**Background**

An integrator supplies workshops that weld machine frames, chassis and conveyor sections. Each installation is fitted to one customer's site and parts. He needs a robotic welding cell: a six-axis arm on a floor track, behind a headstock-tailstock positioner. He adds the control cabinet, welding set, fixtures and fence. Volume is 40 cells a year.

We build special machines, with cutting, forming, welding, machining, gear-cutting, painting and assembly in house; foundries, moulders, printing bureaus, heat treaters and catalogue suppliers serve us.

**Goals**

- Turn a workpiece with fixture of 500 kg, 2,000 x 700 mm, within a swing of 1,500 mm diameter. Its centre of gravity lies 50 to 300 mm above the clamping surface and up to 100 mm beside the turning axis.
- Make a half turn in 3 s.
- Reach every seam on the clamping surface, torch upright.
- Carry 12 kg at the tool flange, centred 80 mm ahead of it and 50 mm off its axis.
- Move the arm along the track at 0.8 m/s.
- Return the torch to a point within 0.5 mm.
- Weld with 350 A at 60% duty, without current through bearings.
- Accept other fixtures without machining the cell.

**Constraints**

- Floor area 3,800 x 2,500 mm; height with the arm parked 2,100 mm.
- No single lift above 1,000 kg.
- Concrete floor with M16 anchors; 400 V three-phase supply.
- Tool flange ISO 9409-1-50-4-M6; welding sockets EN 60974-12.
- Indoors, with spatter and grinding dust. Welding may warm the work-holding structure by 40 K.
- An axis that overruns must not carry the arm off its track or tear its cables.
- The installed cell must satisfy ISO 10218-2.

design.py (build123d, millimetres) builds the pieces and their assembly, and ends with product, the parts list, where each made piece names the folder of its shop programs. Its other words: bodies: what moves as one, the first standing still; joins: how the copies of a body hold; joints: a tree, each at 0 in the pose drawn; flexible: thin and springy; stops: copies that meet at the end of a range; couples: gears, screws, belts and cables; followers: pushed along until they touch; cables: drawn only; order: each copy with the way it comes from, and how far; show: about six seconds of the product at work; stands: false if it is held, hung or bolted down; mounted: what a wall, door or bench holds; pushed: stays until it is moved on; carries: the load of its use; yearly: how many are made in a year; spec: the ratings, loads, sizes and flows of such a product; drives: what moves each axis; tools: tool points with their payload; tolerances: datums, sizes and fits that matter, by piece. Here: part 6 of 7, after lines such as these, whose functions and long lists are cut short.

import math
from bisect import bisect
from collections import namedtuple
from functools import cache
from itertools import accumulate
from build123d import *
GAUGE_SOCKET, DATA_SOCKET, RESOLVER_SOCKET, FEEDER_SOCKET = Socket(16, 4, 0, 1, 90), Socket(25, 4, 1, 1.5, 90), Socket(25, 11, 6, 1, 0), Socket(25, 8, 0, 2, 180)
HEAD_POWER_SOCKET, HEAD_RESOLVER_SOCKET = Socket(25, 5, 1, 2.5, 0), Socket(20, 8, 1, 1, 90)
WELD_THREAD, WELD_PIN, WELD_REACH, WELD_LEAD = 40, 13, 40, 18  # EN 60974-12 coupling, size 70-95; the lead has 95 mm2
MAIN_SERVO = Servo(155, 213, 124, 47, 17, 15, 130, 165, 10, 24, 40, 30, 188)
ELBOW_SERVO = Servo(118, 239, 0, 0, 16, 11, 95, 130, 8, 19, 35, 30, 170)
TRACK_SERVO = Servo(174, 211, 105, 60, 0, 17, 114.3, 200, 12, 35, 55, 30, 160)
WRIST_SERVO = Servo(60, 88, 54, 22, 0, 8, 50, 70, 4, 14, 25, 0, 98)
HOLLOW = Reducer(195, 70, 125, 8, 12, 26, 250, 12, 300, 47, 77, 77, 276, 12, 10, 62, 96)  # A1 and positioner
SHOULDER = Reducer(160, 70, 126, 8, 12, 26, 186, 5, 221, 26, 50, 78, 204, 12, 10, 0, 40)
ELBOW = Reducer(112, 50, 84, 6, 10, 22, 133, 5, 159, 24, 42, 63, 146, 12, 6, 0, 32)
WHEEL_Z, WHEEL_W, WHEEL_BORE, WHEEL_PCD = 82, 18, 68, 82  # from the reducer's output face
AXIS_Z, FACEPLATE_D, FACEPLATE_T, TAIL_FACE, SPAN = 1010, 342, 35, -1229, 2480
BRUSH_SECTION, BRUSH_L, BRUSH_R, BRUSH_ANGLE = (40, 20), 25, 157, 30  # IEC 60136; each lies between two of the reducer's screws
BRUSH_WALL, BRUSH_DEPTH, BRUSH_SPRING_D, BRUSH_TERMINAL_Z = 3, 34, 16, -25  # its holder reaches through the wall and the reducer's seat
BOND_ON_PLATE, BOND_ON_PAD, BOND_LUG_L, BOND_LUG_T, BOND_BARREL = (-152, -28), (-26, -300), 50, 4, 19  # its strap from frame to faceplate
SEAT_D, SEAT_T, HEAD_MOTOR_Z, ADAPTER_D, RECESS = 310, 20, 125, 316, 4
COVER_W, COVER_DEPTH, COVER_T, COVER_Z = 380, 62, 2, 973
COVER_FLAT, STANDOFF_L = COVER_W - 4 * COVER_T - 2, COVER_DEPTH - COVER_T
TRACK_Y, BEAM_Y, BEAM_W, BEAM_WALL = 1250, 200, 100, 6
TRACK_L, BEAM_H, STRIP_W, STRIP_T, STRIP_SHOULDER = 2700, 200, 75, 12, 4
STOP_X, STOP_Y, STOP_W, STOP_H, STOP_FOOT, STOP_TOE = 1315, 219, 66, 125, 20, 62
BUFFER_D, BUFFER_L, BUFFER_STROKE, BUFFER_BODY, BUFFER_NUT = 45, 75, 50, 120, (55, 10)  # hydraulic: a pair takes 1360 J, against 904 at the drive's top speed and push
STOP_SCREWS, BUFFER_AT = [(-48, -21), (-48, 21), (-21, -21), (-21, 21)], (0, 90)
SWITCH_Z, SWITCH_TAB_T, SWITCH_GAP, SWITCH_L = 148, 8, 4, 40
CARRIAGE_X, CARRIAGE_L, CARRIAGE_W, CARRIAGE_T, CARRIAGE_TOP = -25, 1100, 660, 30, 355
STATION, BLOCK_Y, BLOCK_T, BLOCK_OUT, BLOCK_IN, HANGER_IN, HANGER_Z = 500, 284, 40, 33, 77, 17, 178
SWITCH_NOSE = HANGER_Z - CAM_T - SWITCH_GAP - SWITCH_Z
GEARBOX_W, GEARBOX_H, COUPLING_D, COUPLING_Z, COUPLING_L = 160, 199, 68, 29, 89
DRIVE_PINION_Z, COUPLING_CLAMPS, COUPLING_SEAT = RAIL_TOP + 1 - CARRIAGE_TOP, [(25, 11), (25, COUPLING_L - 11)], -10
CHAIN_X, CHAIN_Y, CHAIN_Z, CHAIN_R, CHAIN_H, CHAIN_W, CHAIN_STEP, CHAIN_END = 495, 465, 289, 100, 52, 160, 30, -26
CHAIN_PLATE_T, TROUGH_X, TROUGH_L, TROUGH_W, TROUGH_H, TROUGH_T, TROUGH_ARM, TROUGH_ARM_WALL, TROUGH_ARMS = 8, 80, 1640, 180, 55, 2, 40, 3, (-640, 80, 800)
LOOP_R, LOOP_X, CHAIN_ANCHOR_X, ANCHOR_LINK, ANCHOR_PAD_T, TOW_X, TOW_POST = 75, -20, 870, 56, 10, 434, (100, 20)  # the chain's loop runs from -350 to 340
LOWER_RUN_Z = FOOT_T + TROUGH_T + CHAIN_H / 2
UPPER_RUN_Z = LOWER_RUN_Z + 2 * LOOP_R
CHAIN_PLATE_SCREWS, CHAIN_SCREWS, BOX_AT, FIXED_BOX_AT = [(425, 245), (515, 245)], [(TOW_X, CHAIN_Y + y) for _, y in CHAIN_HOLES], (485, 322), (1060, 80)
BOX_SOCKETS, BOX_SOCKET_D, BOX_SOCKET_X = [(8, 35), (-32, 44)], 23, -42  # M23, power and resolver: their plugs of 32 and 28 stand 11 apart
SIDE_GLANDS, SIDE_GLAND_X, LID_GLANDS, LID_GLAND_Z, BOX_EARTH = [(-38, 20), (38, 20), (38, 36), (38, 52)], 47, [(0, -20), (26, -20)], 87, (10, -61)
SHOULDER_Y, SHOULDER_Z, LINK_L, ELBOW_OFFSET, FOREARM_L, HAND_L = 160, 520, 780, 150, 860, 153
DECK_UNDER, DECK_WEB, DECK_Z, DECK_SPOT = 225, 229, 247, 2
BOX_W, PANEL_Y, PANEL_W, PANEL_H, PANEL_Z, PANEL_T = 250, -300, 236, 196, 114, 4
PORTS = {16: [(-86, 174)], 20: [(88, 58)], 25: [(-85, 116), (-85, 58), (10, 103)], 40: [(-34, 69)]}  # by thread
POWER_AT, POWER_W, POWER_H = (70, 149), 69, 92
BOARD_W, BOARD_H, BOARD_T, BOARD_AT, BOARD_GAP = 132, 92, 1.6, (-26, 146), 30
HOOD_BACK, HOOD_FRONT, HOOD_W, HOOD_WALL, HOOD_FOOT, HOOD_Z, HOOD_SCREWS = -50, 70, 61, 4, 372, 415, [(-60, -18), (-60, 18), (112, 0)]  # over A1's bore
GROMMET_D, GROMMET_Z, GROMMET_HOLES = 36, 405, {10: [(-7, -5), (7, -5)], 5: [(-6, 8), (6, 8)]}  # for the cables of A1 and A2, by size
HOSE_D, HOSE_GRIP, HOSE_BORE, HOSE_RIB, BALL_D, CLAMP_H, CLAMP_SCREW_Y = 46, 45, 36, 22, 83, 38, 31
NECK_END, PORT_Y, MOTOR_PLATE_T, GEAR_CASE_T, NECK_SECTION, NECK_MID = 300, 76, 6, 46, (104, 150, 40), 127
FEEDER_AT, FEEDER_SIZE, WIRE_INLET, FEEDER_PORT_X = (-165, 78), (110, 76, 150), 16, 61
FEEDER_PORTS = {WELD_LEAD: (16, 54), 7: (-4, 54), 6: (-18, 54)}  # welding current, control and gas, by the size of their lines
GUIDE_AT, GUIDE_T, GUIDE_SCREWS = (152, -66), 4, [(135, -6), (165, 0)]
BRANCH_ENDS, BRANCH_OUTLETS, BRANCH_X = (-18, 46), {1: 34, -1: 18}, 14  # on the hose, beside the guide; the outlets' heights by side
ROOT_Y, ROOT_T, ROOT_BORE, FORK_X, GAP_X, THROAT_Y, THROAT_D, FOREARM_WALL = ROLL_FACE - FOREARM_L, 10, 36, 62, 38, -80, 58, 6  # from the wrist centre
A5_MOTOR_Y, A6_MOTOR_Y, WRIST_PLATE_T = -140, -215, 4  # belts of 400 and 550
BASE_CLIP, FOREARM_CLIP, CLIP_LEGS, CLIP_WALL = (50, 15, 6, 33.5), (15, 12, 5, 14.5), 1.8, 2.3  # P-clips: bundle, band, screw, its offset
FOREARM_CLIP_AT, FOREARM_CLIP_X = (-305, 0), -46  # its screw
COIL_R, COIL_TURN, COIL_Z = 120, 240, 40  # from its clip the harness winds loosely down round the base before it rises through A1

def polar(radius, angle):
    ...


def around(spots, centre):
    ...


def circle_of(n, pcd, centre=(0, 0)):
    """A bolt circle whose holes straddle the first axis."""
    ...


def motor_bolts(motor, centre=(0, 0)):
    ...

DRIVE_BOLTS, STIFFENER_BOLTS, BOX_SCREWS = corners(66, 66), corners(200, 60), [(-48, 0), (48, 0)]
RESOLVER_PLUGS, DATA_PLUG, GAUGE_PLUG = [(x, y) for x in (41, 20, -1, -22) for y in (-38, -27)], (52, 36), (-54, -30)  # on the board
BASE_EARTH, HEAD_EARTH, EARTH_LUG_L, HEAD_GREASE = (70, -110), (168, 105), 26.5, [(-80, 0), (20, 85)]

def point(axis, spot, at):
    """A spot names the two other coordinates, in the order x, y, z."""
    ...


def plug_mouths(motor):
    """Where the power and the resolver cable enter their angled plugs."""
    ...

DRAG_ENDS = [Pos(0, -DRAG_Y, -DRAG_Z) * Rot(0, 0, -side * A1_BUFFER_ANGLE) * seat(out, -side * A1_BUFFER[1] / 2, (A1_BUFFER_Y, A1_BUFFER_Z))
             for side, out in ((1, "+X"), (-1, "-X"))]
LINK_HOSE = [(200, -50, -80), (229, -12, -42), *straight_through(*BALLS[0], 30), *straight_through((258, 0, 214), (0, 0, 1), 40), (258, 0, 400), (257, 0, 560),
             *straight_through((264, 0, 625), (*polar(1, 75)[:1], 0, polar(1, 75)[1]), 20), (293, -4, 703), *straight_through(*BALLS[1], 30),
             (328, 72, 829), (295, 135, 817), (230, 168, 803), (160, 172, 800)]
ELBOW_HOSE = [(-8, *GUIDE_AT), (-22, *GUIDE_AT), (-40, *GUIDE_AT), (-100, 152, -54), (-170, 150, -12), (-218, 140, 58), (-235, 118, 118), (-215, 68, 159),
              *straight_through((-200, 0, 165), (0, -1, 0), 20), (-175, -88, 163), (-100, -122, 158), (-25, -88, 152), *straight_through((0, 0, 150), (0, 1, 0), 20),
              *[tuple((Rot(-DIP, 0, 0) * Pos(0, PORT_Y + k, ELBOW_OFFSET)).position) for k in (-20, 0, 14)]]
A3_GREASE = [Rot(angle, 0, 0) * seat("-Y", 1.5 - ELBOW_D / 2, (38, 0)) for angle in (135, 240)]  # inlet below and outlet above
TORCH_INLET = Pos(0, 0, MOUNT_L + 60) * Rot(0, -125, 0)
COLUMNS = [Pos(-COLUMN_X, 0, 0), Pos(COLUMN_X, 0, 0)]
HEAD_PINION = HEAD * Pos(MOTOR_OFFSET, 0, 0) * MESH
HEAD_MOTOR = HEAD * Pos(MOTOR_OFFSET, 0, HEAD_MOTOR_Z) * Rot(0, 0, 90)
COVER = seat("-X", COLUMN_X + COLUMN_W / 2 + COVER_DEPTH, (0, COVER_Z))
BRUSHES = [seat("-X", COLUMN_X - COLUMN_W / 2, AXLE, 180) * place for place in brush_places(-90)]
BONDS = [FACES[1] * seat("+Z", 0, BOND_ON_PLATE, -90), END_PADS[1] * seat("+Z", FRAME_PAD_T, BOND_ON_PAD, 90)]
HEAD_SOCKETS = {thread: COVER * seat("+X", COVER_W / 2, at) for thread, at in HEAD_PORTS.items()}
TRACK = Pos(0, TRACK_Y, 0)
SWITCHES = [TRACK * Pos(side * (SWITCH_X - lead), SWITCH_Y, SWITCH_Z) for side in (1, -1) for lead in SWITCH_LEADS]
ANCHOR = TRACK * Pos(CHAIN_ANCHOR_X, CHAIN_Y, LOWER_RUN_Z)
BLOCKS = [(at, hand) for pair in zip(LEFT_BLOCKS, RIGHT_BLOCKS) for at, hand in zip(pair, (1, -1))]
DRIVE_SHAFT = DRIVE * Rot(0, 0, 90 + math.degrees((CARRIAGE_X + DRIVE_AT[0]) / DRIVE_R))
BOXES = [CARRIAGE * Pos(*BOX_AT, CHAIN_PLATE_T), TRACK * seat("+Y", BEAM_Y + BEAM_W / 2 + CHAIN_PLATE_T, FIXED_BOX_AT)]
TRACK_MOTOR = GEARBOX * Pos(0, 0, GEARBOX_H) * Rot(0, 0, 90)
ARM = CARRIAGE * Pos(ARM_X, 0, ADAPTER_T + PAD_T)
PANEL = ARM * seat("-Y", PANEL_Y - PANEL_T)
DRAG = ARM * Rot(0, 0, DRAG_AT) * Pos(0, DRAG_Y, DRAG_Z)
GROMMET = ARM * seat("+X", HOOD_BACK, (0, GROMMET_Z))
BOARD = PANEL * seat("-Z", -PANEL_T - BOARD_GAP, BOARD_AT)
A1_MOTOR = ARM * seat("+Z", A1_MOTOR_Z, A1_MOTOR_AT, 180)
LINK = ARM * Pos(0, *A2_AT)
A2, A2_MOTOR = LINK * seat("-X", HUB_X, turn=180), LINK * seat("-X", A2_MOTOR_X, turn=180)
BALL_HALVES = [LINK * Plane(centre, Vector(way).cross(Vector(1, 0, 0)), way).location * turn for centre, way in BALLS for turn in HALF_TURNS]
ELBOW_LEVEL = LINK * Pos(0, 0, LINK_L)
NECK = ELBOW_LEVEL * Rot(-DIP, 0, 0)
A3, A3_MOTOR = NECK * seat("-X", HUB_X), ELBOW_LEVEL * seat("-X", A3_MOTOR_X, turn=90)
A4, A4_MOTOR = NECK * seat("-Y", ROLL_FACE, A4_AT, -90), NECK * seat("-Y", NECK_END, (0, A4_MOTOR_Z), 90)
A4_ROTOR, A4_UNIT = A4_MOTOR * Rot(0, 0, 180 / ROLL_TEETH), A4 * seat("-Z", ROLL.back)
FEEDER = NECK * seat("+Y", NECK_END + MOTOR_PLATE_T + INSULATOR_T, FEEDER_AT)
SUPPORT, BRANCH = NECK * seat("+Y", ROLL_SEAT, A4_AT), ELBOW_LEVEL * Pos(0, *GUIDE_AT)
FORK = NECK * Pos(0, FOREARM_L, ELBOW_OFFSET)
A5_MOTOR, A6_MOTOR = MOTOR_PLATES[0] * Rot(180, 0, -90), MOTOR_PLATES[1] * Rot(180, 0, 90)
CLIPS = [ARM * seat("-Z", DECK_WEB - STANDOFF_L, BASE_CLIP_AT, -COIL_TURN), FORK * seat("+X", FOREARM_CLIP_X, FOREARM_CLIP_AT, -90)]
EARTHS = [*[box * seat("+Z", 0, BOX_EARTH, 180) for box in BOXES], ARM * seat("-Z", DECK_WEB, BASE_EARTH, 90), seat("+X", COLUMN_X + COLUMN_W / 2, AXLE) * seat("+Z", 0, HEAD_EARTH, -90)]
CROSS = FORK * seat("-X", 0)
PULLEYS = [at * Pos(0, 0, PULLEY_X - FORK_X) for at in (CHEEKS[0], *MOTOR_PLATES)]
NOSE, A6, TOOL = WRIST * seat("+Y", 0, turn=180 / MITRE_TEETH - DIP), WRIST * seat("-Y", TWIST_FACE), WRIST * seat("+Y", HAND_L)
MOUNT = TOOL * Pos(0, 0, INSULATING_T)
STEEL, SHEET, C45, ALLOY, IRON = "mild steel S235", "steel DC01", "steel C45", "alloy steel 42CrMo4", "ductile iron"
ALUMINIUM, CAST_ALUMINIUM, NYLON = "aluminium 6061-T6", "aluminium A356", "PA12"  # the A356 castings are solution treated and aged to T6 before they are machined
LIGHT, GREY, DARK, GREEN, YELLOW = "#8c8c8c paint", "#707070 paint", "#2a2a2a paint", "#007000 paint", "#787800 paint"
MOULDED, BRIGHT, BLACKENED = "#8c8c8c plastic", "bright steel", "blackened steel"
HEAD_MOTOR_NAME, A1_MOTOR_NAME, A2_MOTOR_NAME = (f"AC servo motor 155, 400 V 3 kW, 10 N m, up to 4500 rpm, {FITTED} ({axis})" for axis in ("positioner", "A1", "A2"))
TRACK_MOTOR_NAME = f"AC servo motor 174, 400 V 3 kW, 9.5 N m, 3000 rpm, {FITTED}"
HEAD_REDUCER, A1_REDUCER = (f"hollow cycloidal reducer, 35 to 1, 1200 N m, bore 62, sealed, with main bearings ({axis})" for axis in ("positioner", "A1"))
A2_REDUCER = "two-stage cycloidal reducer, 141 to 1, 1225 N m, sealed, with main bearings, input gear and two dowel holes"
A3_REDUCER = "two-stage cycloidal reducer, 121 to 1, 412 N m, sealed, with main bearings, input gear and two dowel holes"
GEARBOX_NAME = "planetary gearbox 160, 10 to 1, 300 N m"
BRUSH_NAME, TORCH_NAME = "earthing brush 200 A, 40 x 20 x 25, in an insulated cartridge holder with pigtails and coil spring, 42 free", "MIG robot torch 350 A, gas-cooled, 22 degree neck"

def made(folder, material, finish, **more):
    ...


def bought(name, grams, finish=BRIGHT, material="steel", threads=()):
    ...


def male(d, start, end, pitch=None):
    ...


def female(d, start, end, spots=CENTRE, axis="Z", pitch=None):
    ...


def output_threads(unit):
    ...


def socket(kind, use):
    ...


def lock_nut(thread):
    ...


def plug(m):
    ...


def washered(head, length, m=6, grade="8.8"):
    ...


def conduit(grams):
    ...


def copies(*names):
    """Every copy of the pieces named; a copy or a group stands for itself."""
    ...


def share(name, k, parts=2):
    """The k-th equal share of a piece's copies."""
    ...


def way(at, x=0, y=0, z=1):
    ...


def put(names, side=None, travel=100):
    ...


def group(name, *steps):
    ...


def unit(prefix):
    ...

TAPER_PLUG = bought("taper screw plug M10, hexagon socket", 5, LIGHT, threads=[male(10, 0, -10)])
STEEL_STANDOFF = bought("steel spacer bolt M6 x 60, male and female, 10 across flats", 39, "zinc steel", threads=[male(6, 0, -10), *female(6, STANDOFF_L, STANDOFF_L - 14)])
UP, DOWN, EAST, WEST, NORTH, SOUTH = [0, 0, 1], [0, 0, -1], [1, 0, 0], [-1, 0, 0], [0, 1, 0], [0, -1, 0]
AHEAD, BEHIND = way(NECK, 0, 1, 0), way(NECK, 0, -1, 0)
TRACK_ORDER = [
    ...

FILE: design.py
    put("Anchor pad", UP), put("Chain anchor", UP), put("Anchor screw", UP),
    put("Long rail", UP), put("Short rail", UP), put("Rail screw", UP), put("Rack", UP), put("Rack screw", UP), put("Rack dowel", UP),
    *[step for k, (at, hand) in enumerate(BLOCKS) for step in (
        group(f"roller unit {k + 1}", put(f"{'Left' if hand > 0 else 'Right'} roller block-{k // 2 + 1}"), put(share("Side roller", k, 4), DOWN), put(share("Roller", k, 4) + share("Under roller", k, 4), way(at, 0, -1, 0)),
              put(share("Side roller screw", k, 4), way(at, 0, 1, 0)), put(share("Under roller screw", k, 4), way(at, -hand, 0, 0)),
              put(share("Block cover", k, 4), way(at, 0, 1, 0)), put(share("Block cover screw", k, 4), way(at, 0, 1, 0)),
              put(share("Wiper", k, 4), way(at, -hand, 0, 0)), put(share("Wiper screw", k, 4), way(at, -hand, 0, 0))),
        put(f"@roller unit {k + 1}", way(at, -hand, 0, 0), 1000))],
    group("pinion unit", put("Drive housing"), put(["Drive bearing outer-1", "Drive bearing inner-1"], UP), put("Drive shaft", UP, 200), put("Drive spacer", DOWN, 150),
          put(["Drive bearing outer-2", "Drive bearing inner-2"], DOWN), put(["Pinion key", "Coupling key"], way(DRIVE_SHAFT, 1, 0, 0), 150), put("Track pinion", DOWN),
          put("Pinion washer", DOWN), put("Track pinion screw", DOWN), put("Coupling", UP), put("Coupling screw", way(DRIVE_SHAFT, -1, 0, 0), 150)),
    group("track drive", put("Pedestal"), put(unit("Gearbox"), UP, 150), put("Gearbox screw", DOWN, 200), put("@pinion unit", DOWN, 200), put("Pedestal screw", DOWN, 200)),
    group("carriage", put("Carriage plate"), put("Stiffener", DOWN), put("Stiffener screw", UP), put("@track drive", UP, 200), put("Drive housing screw", DOWN, 200),
          put("Jack block", DOWN), put("Jack block screw", DOWN), put("Jack screw", SOUTH), put("Jack nut", SOUTH)),
    put("@carriage", UP, 200), put("Block screw", UP), put("Block dowel", UP), put(["Track motor", "Track rotor"], UP), put("Track motor screw", UP, 320),
    put("Switch cam", NORTH, 50), put("Switch cam screw", DOWN, 30),
    put("End stop", UP), put("Stop screw", UP, 150), put(share("Track buffer", 0), WEST, 150), put(share("Track buffer", 1), EAST, 150),
    put(share("Buffer nut", 0), EAST), put(share("Buffer nut", 1), WEST), put("Limit switch", UP), put("Switch nut", DOWN, 50),
    group("tow arm", put("Chain plate"), put("Tow post", DOWN), put("Tow foot", DOWN), put("Chain bend", NORTH, 250), put(share("Chain screw", 0), UP), put("Tow foot screw", DOWN),
          put("Cable chain", NORTH, 250), put(share("Chain screw", 1), DOWN)),
    put("@tow arm", UP, 300), put("Chain plate screw", UP),
    *[put([*share(name, k), f"{earth}-{k + 1}"], way(at)) for k, at in enumerate(BOXES) for name, earth in (("Junction box", "Earth lug"), ("Junction box screw", "Earth screw"))],
    group("adapter", put("Adapter plate"), put("Arm pad", UP)), put("@adapter", UP), put("Arm dowel", UP), put("Adapter screw", UP),
]

ARM_ORDER = [
    group("A1 gearing", put(unit("A1 reducer")), put("Centre gear-2", UP), put("A1 gear screw", UP)),
    group("trailing stop", put("Drag stop"), *[put(share("A1 buffer", k), way(DRAG * at)) for k, at in enumerate(DRAG_ENDS)]),
    group("base", put("Base"), put("Centre tube", DOWN, 400), put("@trailing stop", UP, 120)),
    group("foot", put("Rotating column"), put("A1 dog", DOWN),
          put("A1 seal", DOWN), put("@A1 gearing", DOWN), put("A1 case screw", DOWN, 150), put("@base", DOWN, 200), put("A1 output screw", DOWN, 300),
          put(["Clip post", "Earth lug-3"], DOWN, 300), put(["Base clip", "Earth screw-3"], DOWN, 300), put("Base clip screw", DOWN, 300), put("Base floor", DOWN), put("Floor screw", DOWN)),
    put("@foot", UP), put("Arm washer", UP), put("Arm bolt", UP), put("A1 grease plug", UP, 30), put("A2 grease plug", WEST),
    group("hood", put("Harness hood"), put("Hood grommet", WEST)), {"put": ["@hood"], "path": [[0, 0, 5], [-330, 0, 0]]}, put("Hood screw", UP),
    *[put(share(name, k), side) for k, side in enumerate((EAST, WEST)) for name in ("Lifting lug", "Lug screw")], put("Arm eye bolt", UP),
    group("pinion of A1", put("A1 pinion"), put(["Pinion bearing inner", "Pinion bearing outer"], UP, 120)),
    group("A1 drive", put(["A1 motor", "A1 rotor"]), put("@pinion of A1", DOWN), put("A1 pinion screw", DOWN, 120)), put("@A1 drive", UP, 350), put("A1 motor screw", UP, 320),
    put(unit("A2 reducer"), EAST, 180), put("A2 case screw", EAST), put(["A2 motor", "A2 rotor"], WEST), put("A2 motor screw", WEST, 320),
    group("link", put("Link"), put(["Arm buffer", "Core plug"], WEST), put("Buffer sleeve", WEST)),
    put("A2 pointer", EAST), put("@link", EAST), put(["A2 dowel", "A2 diamond pin"], EAST, 150), put("A2 washer", EAST, 150), put("A2 output screw", EAST, 150),
    group("elbow", put("Elbow housing"), put(unit("A3 reducer"), EAST, 120), put("A3 case screw", EAST),
          *[put(f"A3 grease plug-{k + 1}", way(at)) for k, at in enumerate(A3_GREASE)], put("Gauge cartridge", DOWN)),
    put("@elbow", WEST), put(["A3 dowel", "A3 diamond pin"], EAST, 150), put("A3 washer", EAST, 150), put("A3 output screw", EAST, 150),
    put(["A3 motor", "A3 rotor"], WEST, 120), put("A3 motor screw", WEST, 300),
    put(["Shoulder cap", "Elbow cap"], EAST, 120), put("Cap screw", EAST, 120),
    group("A4 servo", put(["A4 motor", "A4 rotor"]), put("A4 motor seal", AHEAD)),
    group("A4 gearing", put(unit("A4 reducer")), put("A4 wheel", BEHIND), put("A4 wheel screw", BEHIND)),
    group("A4 drive", put("A4 motor plate"), put("A4 liner", BEHIND), put("Liner screw", BEHIND), put("@A4 servo", BEHIND), put("A4 motor screw", BEHIND, 130),
          put("A4 seal", AHEAD), put("A4 pinion", AHEAD), put("A4 pinion screw", way(A4_ROTOR, 0, 1, 0)),
          put("A4 gear case", AHEAD), put("A4 plate screw", BEHIND), put("Neck dowel", BEHIND), put("A4 oil plug-1", way(NECK)), put("A4 oil plug-2", way(NECK, z=-1)),
          put("@A4 gearing", AHEAD), put("A4 case screw", AHEAD), put("A4 support", AHEAD), put("Support screw", AHEAD, 120),
          put("Feeder bush", BEHIND), put("Feeder insulator", AHEAD), put("Wire feeder", AHEAD), put("Feeder screw", BEHIND)),
    put("@A4 drive", AHEAD, 150), put("Gear case screw", AHEAD), group("forearm", put("Forearm"), put(["Support bearing inner", "Support bearing outer"], BEHIND)),
    put("@forearm", AHEAD), put("A4 output screw", AHEAD, 600), put("Throat plug", AHEAD, 200),
    *[{"put": copies(name), "path": [[10, 0, 0], way(FORK, 0, A6_MOTOR_Y - FOREARM_CLIP_AT[0], 0), [-100, 0, 0]]} for name in ("Forearm clip", "Forearm clip nut")], put("Forearm clip screw", WEST),
    *[step for k, (axis, out, back) in enumerate((("A5", EAST, WEST), ("A6", WEST, EAST))) for step in (
        group(f"{axis} drive", put(share("Wrist motor plate", k)), put([f"{axis} motor", f"{axis} rotor"], back), put(share("Wrist motor screw", k), back, 130),
              put(f"Pulley-{k + 2}", out), put(f"Pulley screw-{k + 2}", way(PULLEYS[k + 1], 0, 1, 0))),
        put(f"@{axis} drive", out, 130), put(share("Motor plate screw", k), out))],
    group("A6 spindle", put("A6 shaft"), put(["Nose bearing inner", "Nose bearing outer"], SOUTH), put("Mitre gear-2", SOUTH), put("Mitre gear screw-2", way(NOSE, 1, 0, 0))),
    put("Hatch cover", way(FORK)), put("Hatch screw", way(FORK)),  # once the leads have their plugs on and both motors are plugged in
    group("wrist", put("Wrist body"), put("Wrist grease plug-1", UP), put("Wrist grease plug-2", DOWN)),
    put("@wrist", AHEAD, 150), put(unit("A5 reducer"), EAST), put(share("Cheek screw", 0), EAST), put("A5 output screw", WEST, 150),
    put("@A6 spindle", NORTH, 150), put("Bearing sleeve", NORTH), put(unit("A6 reducer"), NORTH), put("A6 case screw", NORTH),
    put("Pulley-1", EAST), put("Pulley screw-1", way(PULLEYS[0], 0, 1, 0)),
    group("cross spindle", put("Cross shaft"), put(["Cross bearing inner-1", "Cross bearing outer-1"], WEST)),  # for both bearings the shaft stands on its bare gear end
    group("trunnion", put("Trunnion"), put("Cross seal", EAST), put("@cross spindle", EAST), put(["Cross bearing inner-2", "Cross bearing outer-2"], WEST),
          put("Mitre gear-1", EAST), put("Mitre gear screw-1", way(CROSS, 1, 0, 0))),
    group("cheek cap", put("Cheek cap"), put("Cheek seal", EAST)),
    put("@trunnion", WEST), put("Trunnion screw", WEST), put("@cheek cap", WEST), put(share("Cheek screw", 1), WEST),
    put(["Cheek bearing inner", "Cheek bearing outer"], WEST), put("Cheek ring", WEST),
    put("Pulley spacer", WEST), put("Cross pulley", WEST), put("Cross pulley screw", way(CROSS, 1, 0, 0), 40),
    {"put": ["A5 belt-1", "A6 belt-1"], "in_place": "wound"},
    *[step for k, side in enumerate((EAST, WEST)) for step in (put(share("Belt cover", k), side), put(share("Belt cover screw", k), side))],
    put("Tool flange", NORTH), put("A6 output screw", NORTH), put("Tool dowel", NORTH), put("Insulating flange", NORTH), put("Insulating flange screw", NORTH),
    put("Collision mount", NORTH), put("Mount screw", NORTH), put(["Torch", "Gas nozzle"], NORTH),
    group("panel", put("Connector panel"), put("Port tag", SOUTH),
          put(["Power socket", "Mastering socket", "Gas socket", "Data socket", "Resolver socket", "Feeder socket", "Welding socket-2", "Narrow blank", "Middle blank", "Wide blank"], SOUTH), put(["Power socket screw", "Blank screw"], SOUTH),
          put(["Mastering socket nut", "Gas socket nut", "Data socket nut", "Welding socket nut-2"], NORTH), put("Board standoff", NORTH), put("Resolver board", NORTH), put("Board screw", NORTH)),
    put("Panel gasket", SOUTH), put("@panel", SOUTH), put("Panel screw", SOUTH),
    put(["Lower saddle", "Upper saddle"], EAST), put("Link hose", EAST, 150), put(["Lower strap", "Upper strap"], EAST), put("Clamp screw", EAST),
    *[put(f"{name}-{k + 1}", way(at, -1, 0, 0), 40) for name in ("Ball half", "Ball nut", "Ball screw") for k, at in enumerate(BALL_HALVES)],
    put("Bracket spacer", UP), put("Hose bracket", UP), put("Hose bracket screw", UP), put(["Middle holder", "Outer holder"], UP), put("Hose guide", WEST), put("Hose guide screw", WEST),
    {"put": ["Elbow hose-1"], "in_place": "threaded"}, put(["Middle holder top", "Outer holder top"], UP), put("Holder screw", UP), put("Hose branch", EAST, 40),
    put("Neck hatch", EAST, 40), put("Neck hatch screw", EAST, 40),  # once the A4 motor is plugged in
]

POSITIONER_ORDER = [
    group("bed", put("Bed tube-1"), put("Bed tie", SOUTH), put("Bed tube-2", SOUTH), put(share("Bed cap", 0), EAST), put(share("Bed cap", 1), WEST), put("Bed foot", DOWN),
          put("Bed rib", UP, 200), put("Bed pad", UP)),
    put("@bed", SOUTH), put("Column shim", UP),
    group("head wall", put("Head front wall"), put("Reducer seat", EAST)),
    *[step for k, (inner, outer) in enumerate((("Tail wall-1", "Tail wall-2"), ("Head back wall-1", "@head wall"))) for step in (
        group(f"lid {k + 1}", put(share("Column lid", k)), put(share("Eye boss", k), DOWN)),
        group(f"column {k + 1}", put(share("Column foot", k)), put(share("Column side", k), UP), put(inner, EAST), put(outer, WEST), put(f"@lid {k + 1}", UP), put(share("Eye bolt", k), UP)),
        put(f"@column {k + 1}", UP))],
    put("Column bolt", UP), put("Column dowel", UP),
    group("head gearing", put(unit("Head reducer")), put("Centre gear-1", EAST), put("Head gear screw", EAST), put("Motor adapter", EAST)),
    {"put": ["@head gearing"], "path": [[100, 0, 0], [0, 0, -20], [300, 0, 0]]}, put("Head reducer screw", EAST), put("Head grease plug", EAST),
    group("head drive", put(["Head motor", "Head rotor"]), put("Head pinion", WEST), put("Head pinion screw", way(HEAD_PINION, 0, 1, 0), 120)),
    put("@head drive", EAST, 320), put("Head motor screw", EAST, 320), put(["Cover standoff", "Earth lug-4"], EAST), put("Earth screw-4", EAST),
    group("cover", put("Drive cover"), put(["Head socket", "Head resolver socket", "Welding socket-1"], NORTH), put(["Head socket nut", "Head resolver nut", "Welding socket nut-1"], SOUTH)),
    put("@cover", EAST), put("Cover screw", EAST), put("Inspection cover", EAST), put("Inspection screw", EAST),
    *[put([f"{name}-{k + 1}" for name in ("Brush holder", "Brush", "Brush spring")], WEST) for k in range(len(BRUSHES))], put("Brush screw", WEST),
    group("driven plate", put("Head faceplate"), put("Return ring", EAST), put("Ring screw", EAST), put("Centre point", WEST)), put("@driven plate", WEST), put("Head faceplate screw", WEST),
    put("Tail housing-1", EAST), put(share("Tail housing screw", 0), EAST), put(["Tail bearing outer-1", "Tail bearing inner-1"], EAST), put("Tail shaft", WEST, 450),
    put("Tail housing-2", WEST), put(share("Tail housing screw", 1), WEST), put(["Tail bearing outer-2", "Tail bearing inner-2"], WEST), put("Tail nut", WEST),
    put("Tail cap", WEST), put("Tail cap screw", WEST), put("Grease nipple", WEST), put("Tail seal", EAST), put("Tail hub", EAST), put("Tail faceplate", EAST), put(["Tail faceplate screw", "Tail end screw"], EAST),
    *[step for k, side in enumerate((EAST, WEST)) for step in (
        group(f"bracket {k + 1}", put(share("Bracket sole", k)), put(share("Bracket back", k), UP), put(share("Gusset", k), side)),
        put(f"@bracket {k + 1}", side), put(share("Bracket screw", k), side, 150), put(share("Bracket dowel", k), side, 150))],
    group("frame", put("Frame side-1"), put(["Frame end", "Frame tie"], NORTH, 150), put("Frame side-2", NORTH, 150), put("Frame end pad", UP), put("Frame strip", UP)),
    put("@frame", SOUTH, 900), put("Frame screw", UP, 150),
    *[put(f"{name}-{k + 1}", way(at)) for k, at in enumerate(BONDS) for name in ("Bond lug", "Bond screw")],
]

def run(body, at, *points):
    return [(body, (at * Pos(p)).position) for p in points]


def inside(body, at, hose, count=16):
    path = Edge.make_spline([Vector(p) for p in hose])
    return run(body, at, *[path.position_at(k / count) for k in range(count + 1)])


def headings(route):
    steps = [(b - a).normalized() for (_, a), (_, b) in zip(route, route[1:])]
    return [(a + b).normalized() for a, b in zip(steps[:1] + steps, steps + steps[-1:])]


def lane(route, radius, angle):
    """One cable's place in the bundle that follows a route."""
    (u, v), across, beside = polar(radius, angle), Vector(1, 0, 0), []
    for (body, at), heading in zip(route, headings(route)):
        across = (across - heading * across.dot(heading)).normalized()
        beside.append((body, at + across * u + heading.cross(across) * v))
    return beside


def cable(d, *runs, finish="#505050 plastic"):
    route = sum(runs, [])
    return {"d": d, "finish": finish, "through": [[body, list(at), list(heading)] for (body, at), heading in zip(route, headings(route))]}


def plugged(body, at, motor, k):
    """Into a servo's power (0) or resolver (1) plug."""
    if not motor.plug_d:
        return run(body, at, *[(motor.side / 2 + out, 8 * k - 4, motor.plug_z) for out in (4, 0)])
    x, y, z = plug_mouths(motor)[k]
    return run(body, at, (x, y, z - 12), (x, y, z))


def from_panel(port, u=0, v=0, reach=14):
    return run("carriage", PANEL * Pos(*port, 0), (u, v, -reach), (u, v, -reach - 3))


def from_power(axis):
    return from_panel(POWER_AT, 22 * (axis % 2) - 11, 20 * ((axis - 1) // 2 - 1), 20)


def from_board(at):
    return run("carriage", BOARD, (*at, 8), (*at, 30))


def from_head(thread, reach=14):
    return run("ground", HEAD_SOCKETS[thread], (0, 0, -reach), (0, 0, -reach - 6))


def from_lug(body, k):
    return run(body, EARTHS[k], (EARTH_LUG_L, 0, 3.4), (EARTH_LUG_L + 12, 0, 3.4))


def through_clip(body, k, clip, *along):
    return run(body, CLIPS[k], *[(-clip[3], y, clip[0] / 2 + CLIP_WALL) for y in along])


def slack_coil():
    """Torsion cables in a braided sleeve, untwisted when the arm faces the work: 1020 lie free from clip to hood, so A1's swing asks 180 degrees a metre."""
    top, rise = DECK_WEB - STANDOFF_L - BASE_CLIP[0] / 2 - CLIP_WALL, math.pi * COIL_R / 2
    down = [(*polar(COIL_R, COIL_TURN * (1 - k / 10)), COIL_Z + (top - COIL_Z) * (1 + math.cos(math.pi * k / 10)) / 2) for k in range(1, 11)]
    up = [(*around([polar(COIL_R / 2, -180 * s)], (COIL_R / 2, 0))[0], COIL_Z + rise * (1 - c)) for c, s in (polar(1, 10 * k) for k in range(1, 10))]
    return run("carriage", ARM, *down, *up)


LANE = (WELD_LEAD + HOSE_BORE) / 4  # the other lines lie round the welding lead
THROUGH_A1 = through_clip("carriage", 0, BASE_CLIP, -35, -15, 0, 15) + slack_coil() + run("carriage", ARM, (0, 0, 250), (0, 0, 325), (0, 0, 352)) + run("column", ARM, (0, 0, 362))
OVER_A2 = run("column", ARM, (HOOD_FRONT - 16, 0, HOOD_Z), (HOOD_FRONT + 10, 0, HOOD_Z), (122, 0, 406), (158, 22, 394)) + run("link", ARM, (172, 64, 400), (186, 91, 421))
UP_THE_LINK = THROUGH_A1 + run("column", ARM, (16, 0, 399)) + OVER_A2 + inside("link", LINK, LINK_HOSE)
OVER_A3 = run("link", LINK, (128, 170, 790)) + run("elbow", ELBOW_LEVEL, (102, 163, -22), (80, 156, -55), (BRANCH_ENDS[1], *GUIDE_AT))
TO_THE_ELBOW = UP_THE_LINK + OVER_A3
TO_THE_NECK = TO_THE_ELBOW + inside("elbow", ELBOW_LEVEL, ELBOW_HOSE, 24) + run("elbow", NECK, (0, 165, ELBOW_OFFSET))
# Through A4 the wrist's leads are loose, greased ETFE cores in open sleeving, with 5 of slack: a full twist of 350 degrees takes up 2.2 of it
THROUGH_A4 = run("elbow", NECK, (0, 240, ELBOW_OFFSET), (0, NECK_END, ELBOW_OFFSET)) + run("forearm", FORK, (0, ROOT_Y + 20, 0), (0, -440, 0)) + through_clip("forearm", 1, FOREARM_CLIP, -20, -8, 8, 12)
ROUND_THE_LOOP = around([polar(LOOP_R, 270 - 30 * k) for k in range(7)], (LOOP_X, LOWER_RUN_Z + LOOP_R))
ROUND_THE_BEND = around([(0, UPPER_RUN_Z - CHAIN_Z), *[polar(CHAIN_R, 30 * k) for k in range(-2, 4)], (CHAIN_END, CHAIN_R + 2)], (CARRIAGE_X + CHAIN_X, CHAIN_Z))


def lower_run(y):
    """The chain's stretch in the trough."""
    return run("ground", ANCHOR, *[(-ANCHOR_LINK - u, y, 0) for u in (0, 10)]) + run("carriage", TRACK, *[(LOOP_X + u, CHAIN_Y + y, LOWER_RUN_Z) for u in (20, 10)])


def from_hood(d, k):
    return run("column", GROMMET, *[(*GROMMET_HOLES[d][k], z) for z in (12, -8)])


def from_branch(side, z):
    return run("elbow", BRANCH, (BRANCH_X + 10, 14 * side, z), (BRANCH_X - 4, 32 * side, z))


def arm_cables(k):
    """The six motors' power cables (0), from the motor connector, or their resolver cables (1), from the board."""
    def start(axis):
        return from_board(RESOLVER_PLUGS[axis - 1]) if k else from_power(axis)

    def wrist(axis, *runs):
        return cable((6, 4.5)[k], start(axis), lane(TO_THE_NECK, LANE, 72 * axis + 36 * k), *runs)

    main = (10, 5)[k]
    return [
        cable(main, start(1), lane(THROUGH_A1, 21, 234 - 36 * k), from_hood(main, 0), run("column", ARM, (-88, 14 * k - 40, 440), (-84, 34 * k - 116, 520)), plugged("column", A1_MOTOR, MAIN_SERVO, k)),
        cable(main, start(2), lane(THROUGH_A1, 21, 126 + 36 * k), from_hood(main, 1), run("column", ARM, (-100, 22, 440), (-140, 42, 520 - 30 * k)), plugged("column", A2_MOTOR, MAIN_SERVO, k)),
        cable((9, 5)[k], start(3), lane(TO_THE_ELBOW, LANE, 216 + 36 * k), from_branch(-1, 8 * k - 3), run("elbow", ELBOW_LEVEL, (-14, 96, -80), (-45, 62 + 8 * k, -86), (-70, 40 * k, -92)),
              plugged("elbow", A3_MOTOR, ELBOW_SERVO, k)),
        wrist(4, run("elbow", NECK, (4 - 8 * k, 194, 148)), plugged("elbow", A4_MOTOR, WRIST_SERVO, k)),
        wrist(5, lane(THROUGH_A4, 4.5, 135 + 90 * k), run("forearm", FORK, (-30 - 8 * k, -252, 37), (-26 - 8 * k, A5_MOTOR_Y - 25, 46)), plugged("forearm", A5_MOTOR, WRIST_SERVO, k)),
        wrist(6, lane(THROUGH_A4, 4.5, 45 - 90 * k), run("forearm", FORK, (-8, -266 - 6 * k, 32 + 4 * k), (26 + 8 * k, A6_MOTOR_Y - 25, 46)), plugged("forearm", A6_MOTOR, WRIST_SERVO, k)),
    ]


def chain_cable(d, y, socket_at, reach):
    """From a socket of the fixed box through the chain, and back into a socket of the carriage's box."""
    (v, z), out = socket_at, CHAIN_Y + y - BOX_AT[1]
    loop = [(BOX_SOCKET_X + reach * a, (out + v) / 2 + (out - v) / 2 * b, z - 3 - 3 * b) for a, b in (polar(1, 90 + 30 * k) for k in range(7))]
    return cable(d, run("ground", BOXES[1], (BOX_SOCKET_X, v, z), (BOX_SOCKET_X - 15, v, z)), run("ground", ANCHOR, (40, y, 0)), lower_run(y),
                 run("carriage", TRACK, *[(x, CHAIN_Y + y, z) for x, z in (*ROUND_THE_LOOP, (LOOP_X + 10, UPPER_RUN_Z), (CARRIAGE_X + TOW_X, UPPER_RUN_Z), *ROUND_THE_BEND)]),
                 run("carriage", BOXES[0], *loop), finish="black rubber")


def switch_lead(k):
    """The far switches' leads are tied to the trough's arms."""
    at, side, gland = SWITCHES[k], -1 if k else 1, SIDE_GLANDS[-k or 1]
    along = [(x, BEAM_Y + BEAM_W / 2 + 23 - 5 * k, 71) for x in (at.position.X + 100, at.position.X + 140, *TROUGH_ARMS, CHAIN_ANCHOR_X) if at.position.X < 0]
    return cable(4, run("ground", at, *[(0, 0, SWITCH_NOSE - SWITCH_L - u) for u in (0, 20)]), run("ground", TRACK, *along),
                 run("ground", BOXES[1], *[point("X", gland, side * (SIDE_GLAND_X + u)) for u in (20, 0)]), finish="black rubber")


def feeder_cable(d, start, radius, angle, **more):
    z = -FEEDER_PORTS[d][0]
    return cable(d, start, lane(TO_THE_ELBOW, radius, angle), from_branch(1, 0.6 * z + 2.5), run("elbow", NECK, (-10, 245, z - 16), (-32, 300, z + 16), (-62, 347, z + 66)),
                 run("elbow", FEEDER, *[point("X", FEEDER_PORTS[d], FEEDER_PORT_X + u) for u in (10, 0)]), **more)


def earth_leads():
    """Carriage, track bed, arm and headstock, each from its own screw to the earth of its supply."""
    to_gland = [(-58, -60, 8), (-70, -49, 15), *[point("X", SIDE_GLANDS[0], -SIDE_GLAND_X - u) for u in (10, 0)]]
    routes = [from_lug(body, k) + run(body, BOXES[k], *to_gland) for k, body in enumerate(("carriage", "ground"))]
    routes.append(from_lug("carriage", 2) + run("carriage", ARM, (70, -168, 208), (70, -235, 182)) + from_panel(POWER_AT, 0, 29, 20)[::-1])
    routes.append(from_lug("ground", 3) + run("ground", COVER, (152, -78, 46), (156, -62, 38), (168, -58, 36), (COVER_W / 2 - 14, -58, 36)))
    return [cable(4, route, finish="#7a9a20 plastic") for route in routes]


def return_lead(side):
    terminal, bend = -BRUSH_SECTION[1] / 2 - BRUSH_WALL, 45
    brush = run("ground", BRUSHES[side < 0], *[(0, y, z) for y, z in around([polar(bend, angle) for angle in (180, 150, 120, 100, 90)], (terminal, BRUSH_TERMINAL_Z - bend))])
    down = run("ground", COLUMNS[1], (200, 114 + 6 * side, 862), (178, 104 + 6 * side, 826), (130, 100 + 8 * side, 808), (50, 60 + 55 * side, 780), (-25, 104 * side, 806))
    return cable(12, from_head(WELD_THREAD, WELD_REACH), down, brush, finish="black rubber")


def bonding_strap():
    """70 mm2 from the frame to the driven faceplate, past both bolted joints of the bracket."""
    plate, pad = (run("table", at, *[(BOND_LUG_L + u, 0, BOND_BARREL / 2) for u in (0, 8)]) for at in BONDS)
    return cable(16, plate, run("table", BONDS[1], (BOND_LUG_L + 72, 18, 20)), pad[::-1], finish="black rubber")


# The torch cable is 930 long: in the wrist's worst pose its ends ask 745, and the rest goes round the wrist
TORCH_ARCH = [(-190, 585, 0), (-228, 650, 95), (-236, 740, 175), (-236, 850, 188), (-234, 960, 140), (-215, 1040, 50), (-160, 1081, -5)]  # from the elbow
CABLES = [
    *arm_cables(0), *arm_cables(1),
    # The hose is fast only in the hood, the link's two clamps and the elbow's holders. From hood to lower clamp 530 swings free, where A2's range
    # asks 490; from upper clamp to guide 630, where A3's asks 560. The balls keep these loops off the castings. Most of each is drawn fast to the link
    cable(HOSE_D, OVER_A2, inside("link", LINK, LINK_HOSE)[:1], finish="#989898 plastic"),
    cable(HOSE_D, inside("link", LINK, LINK_HOSE)[-1:], OVER_A3, run("elbow", BRANCH, (BRANCH_ENDS[1] - 10, 0, 0)), finish="#989898 plastic"),
    feeder_cable(WELD_LEAD, from_panel(PORTS[WELD_THREAD][0], reach=WELD_REACH), 0, 0),
    feeder_cable(7, from_panel(PORTS[25][2]) + run("carriage", ARM, (12, -276, 92), (12, -255, 90)), LANE, 144),
    feeder_cable(6, from_panel(PORTS[20][0]), LANE, 179, finish="#2050a0 plastic"),  # the gas hose
    cable(3, run("flange", MOUNT, (-34, 0, 30), (-42, 0, 30), (-52, 0, 42), (-48, 0, 75)), run("flange", MOUNT * TORCH_INLET, (-22, 0, 45), (-14, 0, 45)), finish="black rubber"),  # collision switch
    cable(22, run("elbow", FEEDER, (0, 0, FEEDER_SIZE[2] + 24), (0, 0, 215)), run("elbow", ELBOW_LEVEL, *TORCH_ARCH[:4]), run("wrist", ELBOW_LEVEL, *TORCH_ARCH[4:]),
          run("flange", MOUNT * TORCH_INLET, (0, 0, 110), (0, 0, 55)), finish="black rubber"),
    cable(5, from_panel(PORTS[25][1]), run("carriage", ARM, (-60, -232, 62)), from_board(DATA_PLUG)[::-1]),
    cable(4, from_panel(PORTS[16][0]), run("carriage", ARM, (-99, -276, 174), (-99, -255, 174), (-90, -228, 174)), from_board(GAUGE_PLUG)[::-1]),
    *[cable(4, from_panel(PORTS[25][0], 0, 6 * k - 3), run("carriage", ARM, *[(x, y, 113 + 6 * k) for x, y in ((-99, -276), (-99, -255), (-80, -222))]), from_board(at)[::-1])
      for k, at in enumerate(RESOLVER_PLUGS[:5:-1])],
    chain_cable(12, -64, BOX_SOCKETS[0], 40), chain_cable(8, -52, BOX_SOCKETS[1], 52), *map(switch_lead, range(len(SWITCHES))),
    *[cable(CHAIN_H - 10, lower_run((k - 1.5) * 34), finish="#1c1c1c plastic") for k in range(4)],
    *[cable(d, run("carriage", BOXES[0], (*LID_GLANDS[k], LID_GLAND_Z), (*LID_GLANDS[k], 110)), plugged("carriage", TRACK_MOTOR, TRACK_SERVO, k)) for k, d in enumerate((12, 8))],
    cable(10, from_head(25), run("ground", COLUMNS[1], (165, 120, 1020), (50, 112, 1005), (15, 112, 950)), plugged("ground", HEAD_MOTOR, MAIN_SERVO, 0)),
    cable(5, from_head(20), run("ground", COLUMNS[1], (180, 148, 945), (85, 148, 890), (62, 128, 881)), plugged("ground", HEAD_MOTOR, MAIN_SERVO, 1)),
    return_lead(1), return_lead(-1), bonding_strap(), *earth_leads(),
]

TRAVEL = [side * (STOP_X - BUFFER_L - CARRIAGE_L / 2) - CARRIAGE_X for side in (-1, 1)]


def move(seconds, track, table, *arm, **more):
    return {"move": {"track": track, "positioner": table, **{f"A{k + 1}": angle for k, angle in enumerate(arm)}}, "seconds": seconds, **more}


SHOW = [
    move(1.5, -400, -20, 180, 4.5, 20, 0, 35, 0),  # the arm swings round and the frame tilts toward it
    move(0.6, -400, -20, 180, 18.2, 24.1, 0, 39.3, 0),  # down to the long seam
    move(2.2, 450, -20, 180, 18.2, 24.1, 0, 39.3, 0, steady=True),  # the track carries the torch along it
    move(0.3, 450, -20, 180, 12, 20, 0, 35, 0),
    move(0.7, 380, 0, 181, 12, 0, -60, -20, 70),  # level the frame and turn the torch
    move(0.6, 300, 0, 182.1, 20.7, 0.5, -32.7, -32.8, 11.5),  # down to the cross tie
    move(0.8, 300, 0, 185, 21.1, 0.3, -32.3, -31.6, 11.9, steady=True),  # the arm alone welds its seam
    move(0.6, 300, 0, 180, 0, 0, 0, 0, 0),
]

product = {
    "name": "Robotic welding cell: six-axis arm on a floor track, with a headstock-tailstock positioner",
    "yearly": 40,
    "pieces": {
        # positioner: bed and columns
        "Bed tube": made("bed_tube", STEEL, DARK),
        "Bed tie": made("bed_tie", STEEL, DARK),
        "Bed cap": made("bed_cap", STEEL, DARK),
        "Bed foot": made("bed_foot", STEEL, DARK),
        "Bed rib": made("bed_rib", STEEL, DARK),
        "Bed pad": made("bed_pad", STEEL, DARK),
        "Column foot": made("column_foot", STEEL, GREY),
        "Column shim": bought("laminated peel-off shim 48 x 48 x 1 for M12, layers of 0.05", 17, material="stainless steel"),
        "Column bolt": washered("low socket", 25, 12),
        "Column dowel": {"bought": "ISO2338 10x30"},
        "Column side": made("column_side", STEEL, GREY),
        "Tail wall": made("tail_wall", STEEL, GREY),
        "Head front wall": made("head_front_wall", STEEL, GREY),
        "Head back wall": made("head_back_wall", STEEL, GREY),
        "Inspection cover": made("inspection_cover", STEEL, GREY),
        "Inspection screw": {"bought": "ISO10642 M4x12"},
        "Column lid": made("column_lid", STEEL, GREY),
        "Eye boss": made("eye_boss", STEEL, GREY),
        "Eye bolt": bought("eye bolt DIN580 M16, 700 kg, steel C15E", 273, "#b4b400 paint", threads=[male(16, 0, -27)]),
        # headstock
        "Reducer seat": made("reducer_seat", STEEL, GREY),
        "Head reducer case": bought(HEAD_REDUCER, 12000, "grey steel"),
        "Head reducer output": bought(HEAD_REDUCER, 10000, "grey steel", threads=output_threads(HOLLOW)),
        "Head reducer input": bought(HEAD_REDUCER, 1500, threads=female(6, WHEEL_Z, WHEEL_Z - 13, circle_of(6, WHEEL_PCD))),
        "Centre gear": made("centre_gear", ALLOY, BRIGHT),
        "Head gear screw": {"bought": "ISO4762 M6x20"},
        "Motor adapter": made("motor_adapter", ALUMINIUM, "aluminium"),
        "Head grease plug": plug(10),
        "Head reducer screw": {"bought": "ISO4762 M10x80"},
        "Head motor": bought(HEAD_MOTOR_NAME, 12500, LIGHT),
        "Head rotor": bought(HEAD_MOTOR_NAME, 3500),
        "Head pinion": made("head_pinion", ALLOY, BRIGHT),
        "Head pinion screw": {"bought": "ISO4026 M6x8"},
        "Head motor screw": {"bought": "ISO4762 M10x30"},
        "Cover standoff": STEEL_STANDOFF,
        "Drive cover": made("drive_cover", SHEET, YELLOW),
        "Cover screw": {"bought": "ISO7380 M6x12"},
        "Head socket": socket(HEAD_POWER_SOCKET, "motor, brake and earth, 630 V 28 A"),
        "Head socket nut": lock_nut(25),
        "Head resolver socket": socket(HEAD_RESOLVER_SOCKET, "resolver and thermal protector, 60 V 4 A"),
        "Head resolver nut": lock_nut(20),
        "Welding socket": bought("insulated single-pole welding socket, EN 60974-12, for a 13 mm pin and 70 to 95 mm2, 500 A at 60%", 260, "#303030 paint", "brass", [male(WELD_THREAD, 0, -14, 1.5)]),
        "Welding socket nut": lock_nut(WELD_THREAD),
        "Brush holder": bought(BRUSH_NAME, 50, "#0a6e50 plastic", "phenolic laminate"),
        "Brush": bought(BRUSH_NAME, 45, "copper", "copper graphite"),
        "Brush spring": bought(BRUSH_NAME, 3, BRIGHT, "stainless spring steel 301"),
        "Brush screw": {"bought": "ISO4762 M5x16"},
        # tailstock
        "Tail housing": made("tail_housing", C45, BLACKENED),
        "Tail housing screw": {"bought": "ISO4762 M8x20"},
        "Tail bearing outer": bought("ball bearing 6214-RS, greased, 70 x 125 x 24", 750),
        "Tail bearing inner": bought("ball bearing 6214-RS, greased, 70 x 125 x 24", 330),
        "Tail seal": bought("rotary shaft seal 100 x 125 x 12, type A, nbr", 70, "black rubber", "rubber NBR"),
        "Tail shaft": made("tail_shaft", C45, BRIGHT),
        "Tail nut": bought("slotted lock nut KMK14, M70x2, with locking insert", 280, threads=female(70, 0, 14, pitch=2)),
        "Tail hub": made("tail_hub", C45, "#b00000 paint"),
        "Tail cap": made("tail_cap", C45, BLACKENED),
        "Tail cap screw": {"bought": "ISO10642 M5x16"},
        "Grease nipple": bought("button head grease nipple M10, brass", 22, "brass", "brass", [male(10, 0, -7)]),
        # faceplates and fixture frame
        "Tail faceplate": made("tail_faceplate", STEEL, "#404040 paint"),
        "Head faceplate": made("head_faceplate", STEEL, "#404040 paint", threads=female(12, 0, RECESS - FACEPLATE_T)),
        "Tail faceplate screw": {"bought": "ISO4762 M12x35"},
        "Tail end screw": {"bought": "ISO4762 M12x40"},
        "Head faceplate screw": {"bought": "ISO4762 M12x40"},
        "Return ring": made("return_ring", "copper", "copper"),
        "Ring screw": {"bought": "ISO10642 M6x16"},
        "Centre point": made("centre_point", "brass C360", "brass", threads=[male(12, -4, -16)]),
        "Bracket back": made("bracket_back", STEEL, GREY),
        "Bracket sole": made("bracket_sole", STEEL, GREY),
        "Gusset": made("gusset", STEEL, GREY),
        "Bracket screw": {"bought": "ISO4762 M12x45"},
        "Bracket dowel": {"bought": "ISO2338 10x40"},
        "Frame side": made("frame_side", STEEL, YELLOW),
        "Frame end": made("frame_end", STEEL, YELLOW),
        "Frame tie": made("frame_tie", STEEL, YELLOW),
        "Frame end pad": made("frame_end_pad", STEEL, YELLOW),
        "Frame strip": made("frame_strip", STEEL, YELLOW),
        "Frame screw": {"bought": "ISO4762 M12x40"},
        "Bond lug": bought("tubular cable lug for M10, 70 mm2", 45, "tin", "copper, tinned"),
        "Bond screw": {"bought": "ISO4762 M10x16"},
        # track bed
        "Track beam": made("track_beam", STEEL, GREEN),
        "Beam cap": made("beam_cap", STEEL, GREEN),
        "Track tie": made("track_tie", STEEL, GREEN),
        "Track foot": made("track_foot", STEEL, GREEN),
        "Rail seat": made("rail_seat", STEEL, GREEN),
        "Trough arm": made("trough_arm", STEEL, GREEN),
        "Trough": made("trough", SHEET, GREEN),
        "Anchor pad": made("anchor_pad", STEEL, GREEN),
        "Chain anchor": bought("fixed end bracket of a cable chain 52 x 160, with strain relief", 130, "#1c1c1c plastic", "PA6-GF30"),
        "Anchor screw": {"bought": "ISO4762 M6x16"},
        "Long rail": made("long_rail", C45, GREEN),
        "Short rail": made("short_rail", C45, GREEN),
        "Rail screw": {"bought": "ISO4762 M10x20"},
        "Rack": made("rack", C45, "#064a06 paint"),
        "Rack screw": {"bought": "ISO10642 M8x35"},
        "Rack dowel": {"bought": "ISO2338 6x30"},
        "End stop": made("end_stop", STEEL, GREEN, threads=female(BUFFER_D, 0, TRACK_L / 2 - STOP_X, [BUFFER_AT], "X", 1.5)),
        "Stop screw": {"bought": "ISO4762 M12x40"},
        "Track buffer": bought("hydraulic shock absorber M45x1.5, self-compensating, stroke 50, 680 J a stroke, with steel head", 1300, "black steel", threads=[male(BUFFER_D, 0, -BUFFER_BODY, 1.5)]),
        "Buffer nut": bought("lock nut M45x1.5, 55 across flats, 10 high", 80, "black steel", threads=female(BUFFER_D, 0, BUFFER_NUT[1], pitch=1.5)),
        "Switch tab": made("switch_tab", STEEL, GREEN),
        "Limit switch": bought("inductive limit switch M12x1, 24 V, normally closed, range 8 mm", 35, threads=[male(12, 0, SWITCH_NOSE - SWITCH_L, 1)]),
        "Switch nut": {"bought": "ISO4035 M12x1"},
        # carriage
        "Carriage plate": made("carriage_plate", STEEL, "#007c80 paint"),
        "Left roller block": made("left_roller_block", C45, GREEN),
        "Right roller block": made("right_roller_block", C45, GREEN),
        "Roller": bought("stud track roller 62 x 26, M20, sealed needle bearing", 700, GREEN, threads=[male(20, 0, -BLOCK_T)]),
        "Under roller": bought("eccentric stud track roller 62 x 26, plain stud 22, sealed needle bearing", 720, GREEN),
        "Side roller": bought("eccentric stud track roller 35 x 18, plain stud 16, sealed needle bearing", 170),
        "Under roller screw": {"bought": "ISO4026 M8x16"},
        "Side roller screw": {"bought": "ISO4026 M8x16"},
        "Block cover": made("block_cover", STEEL, "#1c1c1c paint"),
        "Block cover screw": {"bought": "ISO7380 M6x12"},
        "Wiper": made("wiper", "acetal (POM)", "#007800 plastic"),
        "Wiper screw": washered("button", 25),
        "Block screw": {"bought": "ISO4762 M12x35"},
        "Block dowel": {"bought": "ISO2338 10x30"},
        "Switch cam": made("switch_cam", STEEL, DARK),
        "Switch cam screw": {"bought": "ISO10642 M5x20"},
        "Stiffener": made("stiffener", STEEL, GREY),
        "Stiffener screw": {"bought": "ISO4762 M12x40"},
        "Adapter plate": made("adapter_plate", STEEL, GREY),
        "Adapter screw": {"bought": "ISO10642 M8x35"},
        "Arm pad": made("arm_pad", STEEL, GREY),
        "Chain plate": made("chain_plate", STEEL, DARK),
        "Chain plate screw": {"bought": "ISO4762 M8x25"},
        "Tow post": made("tow_post", STEEL, DARK),
        "Tow foot": made("tow_foot", STEEL, DARK),
        "Tow foot screw": {"bought": "ISO4762 M6x30"},
        "Chain bend": bought("cable chain 52 x 160, 42 x 146 inside, least bend radius 100, 7 links, with two end brackets", 750, "#1c1c1c plastic", "PA6-GF30"),
        "Cable chain": bought("cable chain 52 x 160, 42 x 146 inside, bend radius 75, 1430 long, self-supporting to 1500 at 3 kg/m, with its tow bracket", 2700, "#1c1c1c plastic", "PA6-GF30"),
        "Chain screw": {"bought": "ISO4762 M6x25"},
        "Box plate": made("box_plate", STEEL, GREEN),
        "Junction box": bought("junction box IP65, 100 x 80 x 75, with power socket, resolver socket, cable glands and terminals, 690 V 32 A", 600, GREY, "aluminium"),
        "Junction box screw": {"bought": "ISO4762 M6x10"},
        "Earth lug": bought("earthing cable lug for M6, 4 to 6 mm2", 2, "tin", "copper, tinned"),
        "Earth screw": {"bought": "ISO4762 M6x8"},
        # track drive
        "Drive housing": made("drive_housing", C45, BLACKENED),
        "Drive housing screw": washered("socket", 35, 10),
        "Jack block": made("jack_block", STEEL, BLACKENED),
        "Jack block screw": {"bought": "ISO4762 M8x45"},
        "Jack screw": {"bought": "ISO4026 M10x40"},
        "Jack nut": {"bought": "ISO4032 M10"},
        "Drive bearing outer": bought("ball bearing 6207-2RS, 35 x 72 x 17", 200),
        "Drive bearing inner": bought("ball bearing 6207-2RS, 35 x 72 x 17", 90),
        "Drive shaft": made("drive_shaft", ALLOY, BRIGHT),
        "Drive spacer": made("drive_spacer", C45, BRIGHT),
        "Pinion key": bought("parallel key DIN6885 A 8 x 7 x 25, steel C45", 10),
        "Coupling key": bought("parallel key DIN6885 A 10 x 8 x 32, steel C45", 19),
        "Track pinion": made("track_pinion", ALLOY, BRIGHT),
        "Pinion washer": made("pinion_washer", STEEL, BLACKENED),
        "Track pinion screw": {"bought": "ISO4762 M10x20"},
        "Coupling": bought("servo coupling with keyed clamping hubs, 68 x 89, bores 32, 300 N m", 1500, threads=female(8, 0, 18, COUPLING_CLAMPS, "X")),
        "Coupling screw": {"bought": "ISO4762 M8x25"},
        "Pedestal": made("pedestal", ALUMINIUM, LIGHT),
        "Pedestal screw": {"bought": "ISO4762 M8x25"},
        "Gearbox case": bought(GEARBOX_NAME, 14000, LIGHT, threads=female(10, 0, 17, DRIVE_BOLTS) + female(12, GEARBOX_H, GEARBOX_H - 24, motor_bolts(TRACK_SERVO))),
        "Gearbox output": bought(GEARBOX_NAME, 4000),
        "Gearbox input": bought(GEARBOX_NAME, 1200),
        "Gearbox screw": {"bought": "ISO10642 M10x40"},
        "Track motor": bought(TRACK_MOTOR_NAME, 16000, LIGHT),
        "Track rotor": bought(TRACK_MOTOR_NAME, 5000),
        "Track motor screw": {"bought": "ISO4762 M12x35"},
        # arm: base
        "Base": made("base", IRON, LIGHT),
        "Arm washer": {"bought": "ISO7089 M16"},
        "Arm bolt": {"bought": "ISO4017 M16x80"},
        "Arm dowel": bought("hardened locating pin 10 m6 x 80, with pulling knob", 53),
        "Base floor": made("base_floor", "aluminium 5052-H32", "aluminium"),
        "Floor screw": {"bought": "ISO10642 M4x12"},
        "Drag stop": made("drag_stop", ALLOY, BLACKENED),
        "A1 dog": made("a1_dog", ALLOY, BRIGHT),
        "Centre tube": made("centre_tube", C45, BRIGHT),
        "Clip post": STEEL_STANDOFF,
        "Base clip": bought("rubber-lined loom clamp with long legs, DIN 3016, 50 x 15, M6", 30, "zinc steel"),
        "Base clip screw": {"bought": "ISO7380 M6x12"},
        "Panel gasket": made("panel_gasket", "foam", "black rubber"),
        "Connector panel": made("connector_panel", STEEL, GREY),
        "Panel screw": {"bought": "ISO7380 M5x12"},
        "Power socket": bought("rectangular motor connector, 36 poles and earthed shell, 690 V 25 A", 340, "#303030 paint", "aluminium"),
        "Power socket screw": {"bought": "ISO7380 M4x8"},
        "Mastering socket": socket(GAUGE_SOCKET, "mastering gauge, 30 V 2 A"),
        "Mastering socket nut": lock_nut(16),
        "Gas socket": bought("bulkhead quick coupling M20x1.5 for shielding gas, 6 mm hose, 10 bar", 60, "#303030 paint", "brass", [male(20, 0, -14, 1.5)]),
        "Gas socket nut": lock_nut(20),
        "Resolver socket": socket(RESOLVER_SOCKET, "resolvers and thermal protectors of track and positioner, 60 V 4 A"),
        "Data socket": socket(DATA_SOCKET, "data and the board's supply, 60 V 4 A"),
        "Data socket nut": lock_nut(25),
        "Feeder socket": socket(FEEDER_SOCKET, "wire feeder and collision switch, 60 V 10 A"),
        "Narrow blank": made("narrow_blank", SHEET, LIGHT),
        "Middle blank": made("middle_blank", SHEET, LIGHT),
        "Wide blank": made("wide_blank", SHEET, LIGHT),
        "Blank screw": {"bought": "ISO7380 M3x6"},
        "Port tag": made("port_tag", "aluminium 5052-H32", "#404040 paint"),
        "Board standoff": bought("male-female hexagon standoff M3 x 30 + 4, 5.5 across flats, brass", 6, "brass", "brass", [male(3, 0, -PANEL_T), *female(3, BOARD_GAP, BOARD_GAP - 8)]),
        "Resolver board": made("resolver_board", "FR4", "green plastic"),
        "Board screw": {"bought": "ISO4762 M3x6"},
        # A1
        "A1 reducer output": bought(A1_REDUCER, 10000, threads=output_threads(HOLLOW)),
        "A1 output screw": {"bought": "ISO4762 M12x40"},
        "A1 reducer case": bought(A1_REDUCER, 12000, "grey steel"),
        "A1 reducer input": bought(A1_REDUCER, 1500, threads=female(6, WHEEL_Z, WHEEL_Z - 13, circle_of(6, WHEEL_PCD))),
        "A1 gear screw": {"bought": "ISO4762 M6x20"},
        "A1 case screw": {"bought": "ISO4762 M10x45"},
        "Rotating column": made("rotating_column", IRON, LIGHT),
        "A1 seal": bought("rotary shaft seal 60 x 80 x 8, type A, nbr", 38.7, "black rubber", "rubber NBR"),
        "A1 motor": bought(A1_MOTOR_NAME, 12500, LIGHT),
        "A1 rotor": bought(A1_MOTOR_NAME, 3500, threads=female(8, -MAIN_SERVO.shaft_l, 22 - MAIN_SERVO.shaft_l)),
        "A1 pinion": made("a1_pinion", ALLOY, BRIGHT),
        "Pinion bearing inner": bought("ball bearing 6008-2Z, 40 x 68 x 15", 65),
        "Pinion bearing outer": bought("ball bearing 6008-2Z, 40 x 68 x 15", 130),
        "A1 pinion screw": {"bought": "ISO4762 M8x90"},
        "A1 motor screw": {"bought": "ISO4762 M10x30"},
        "A1 grease plug": TAPER_PLUG,
        "Harness hood": made("harness_hood", NYLON, MOULDED),
        "Hood grommet": bought("slit rubber grommet for four cables, for a 36 hole in a 4 mm wall", 12, "black rubber", "rubber NBR"),
        "Hood screw": washered("socket", 20),
        "Lifting lug": made("lifting_lug", STEEL, LIGHT),
        "Lug screw": {"bought": "ISO10642 M8x20"},
        "Arm eye bolt": bought("eye bolt DIN580 M16, 700 kg, steel C15E", 273, "zinc steel", threads=[male(16, 0, -27)]),
        "A1 buffer": bought("solid polyurethane buffer 40 x 50, 95 Shore A, with one M10 stud", 110, MOULDED, "TPU", [male(10, 0, -16)]),

        # A2
        "A2 reducer case": bought(A2_REDUCER, 6500, LIGHT),
        "A2 reducer output": bought(A2_REDUCER, 7000, threads=output_threads(SHOULDER)),
        "A2 reducer input": bought(A2_REDUCER, 1000),
        "A2 case screw": {"bought": "ISO4762 M10x40"},
        "A2 motor": bought(A2_MOTOR_NAME, 12500, LIGHT),
        "A2 rotor": bought(A2_MOTOR_NAME, 3500),
        "A2 motor screw": {"bought": "ISO4762 M10x30"},
        "A2 grease plug": plug(10),
        "A2 pointer": {"bought": "ISO2338 6x70"},
        "Link": made("link", CAST_ALUMINIUM, LIGHT),
        "A2 washer": {"bought": "ISO7089 M12"},  # 300 HV
        "A2 output screw": bought("socket head screw M12x40, class 12.9", 50, "black steel", threads=[male(12, -4, -40)]),
        "A2 dowel": {"bought": "ISO2338 12x30"},
        "A2 diamond pin": bought("hardened diamond locating pin, shank 12 m6 x 16, head 11.92 x 14", 21),
        "Shoulder cap": made("shoulder_cap", NYLON, MOULDED),
        "Elbow cap": made("elbow_cap", NYLON, MOULDED),
        "Cap screw": {"bought": "ISO4762 M5x16"},
        "Arm buffer": made("arm_buffer", ALLOY, BRIGHT),
        "Buffer sleeve": bought("polyurethane sleeve 28 x 36 x 45, 95 Shore A", 22, MOULDED, "TPU"),
        "Core plug": plug(16),
        "Link hose": conduit(520),
        "Lower saddle": made("lower_saddle", NYLON, MOULDED),
        "Lower strap": made("lower_strap", NYLON, MOULDED),
        "Upper saddle": made("upper_saddle", NYLON, MOULDED),
        "Upper strap": made("upper_strap", NYLON, MOULDED),
        "Clamp screw": washered("socket", 55),
        "Ball half": made("ball_half", NYLON, MOULDED),
        "Ball screw": {"bought": "ISO4762 M4x16"},
        "Ball nut": {"bought": "ISO4032 M4"},
        # A3
        "A3 reducer output": bought(A3_REDUCER, 3000, threads=output_threads(ELBOW)),
        "A3 washer": {"bought": "ISO7089 M10"},  # 300 HV
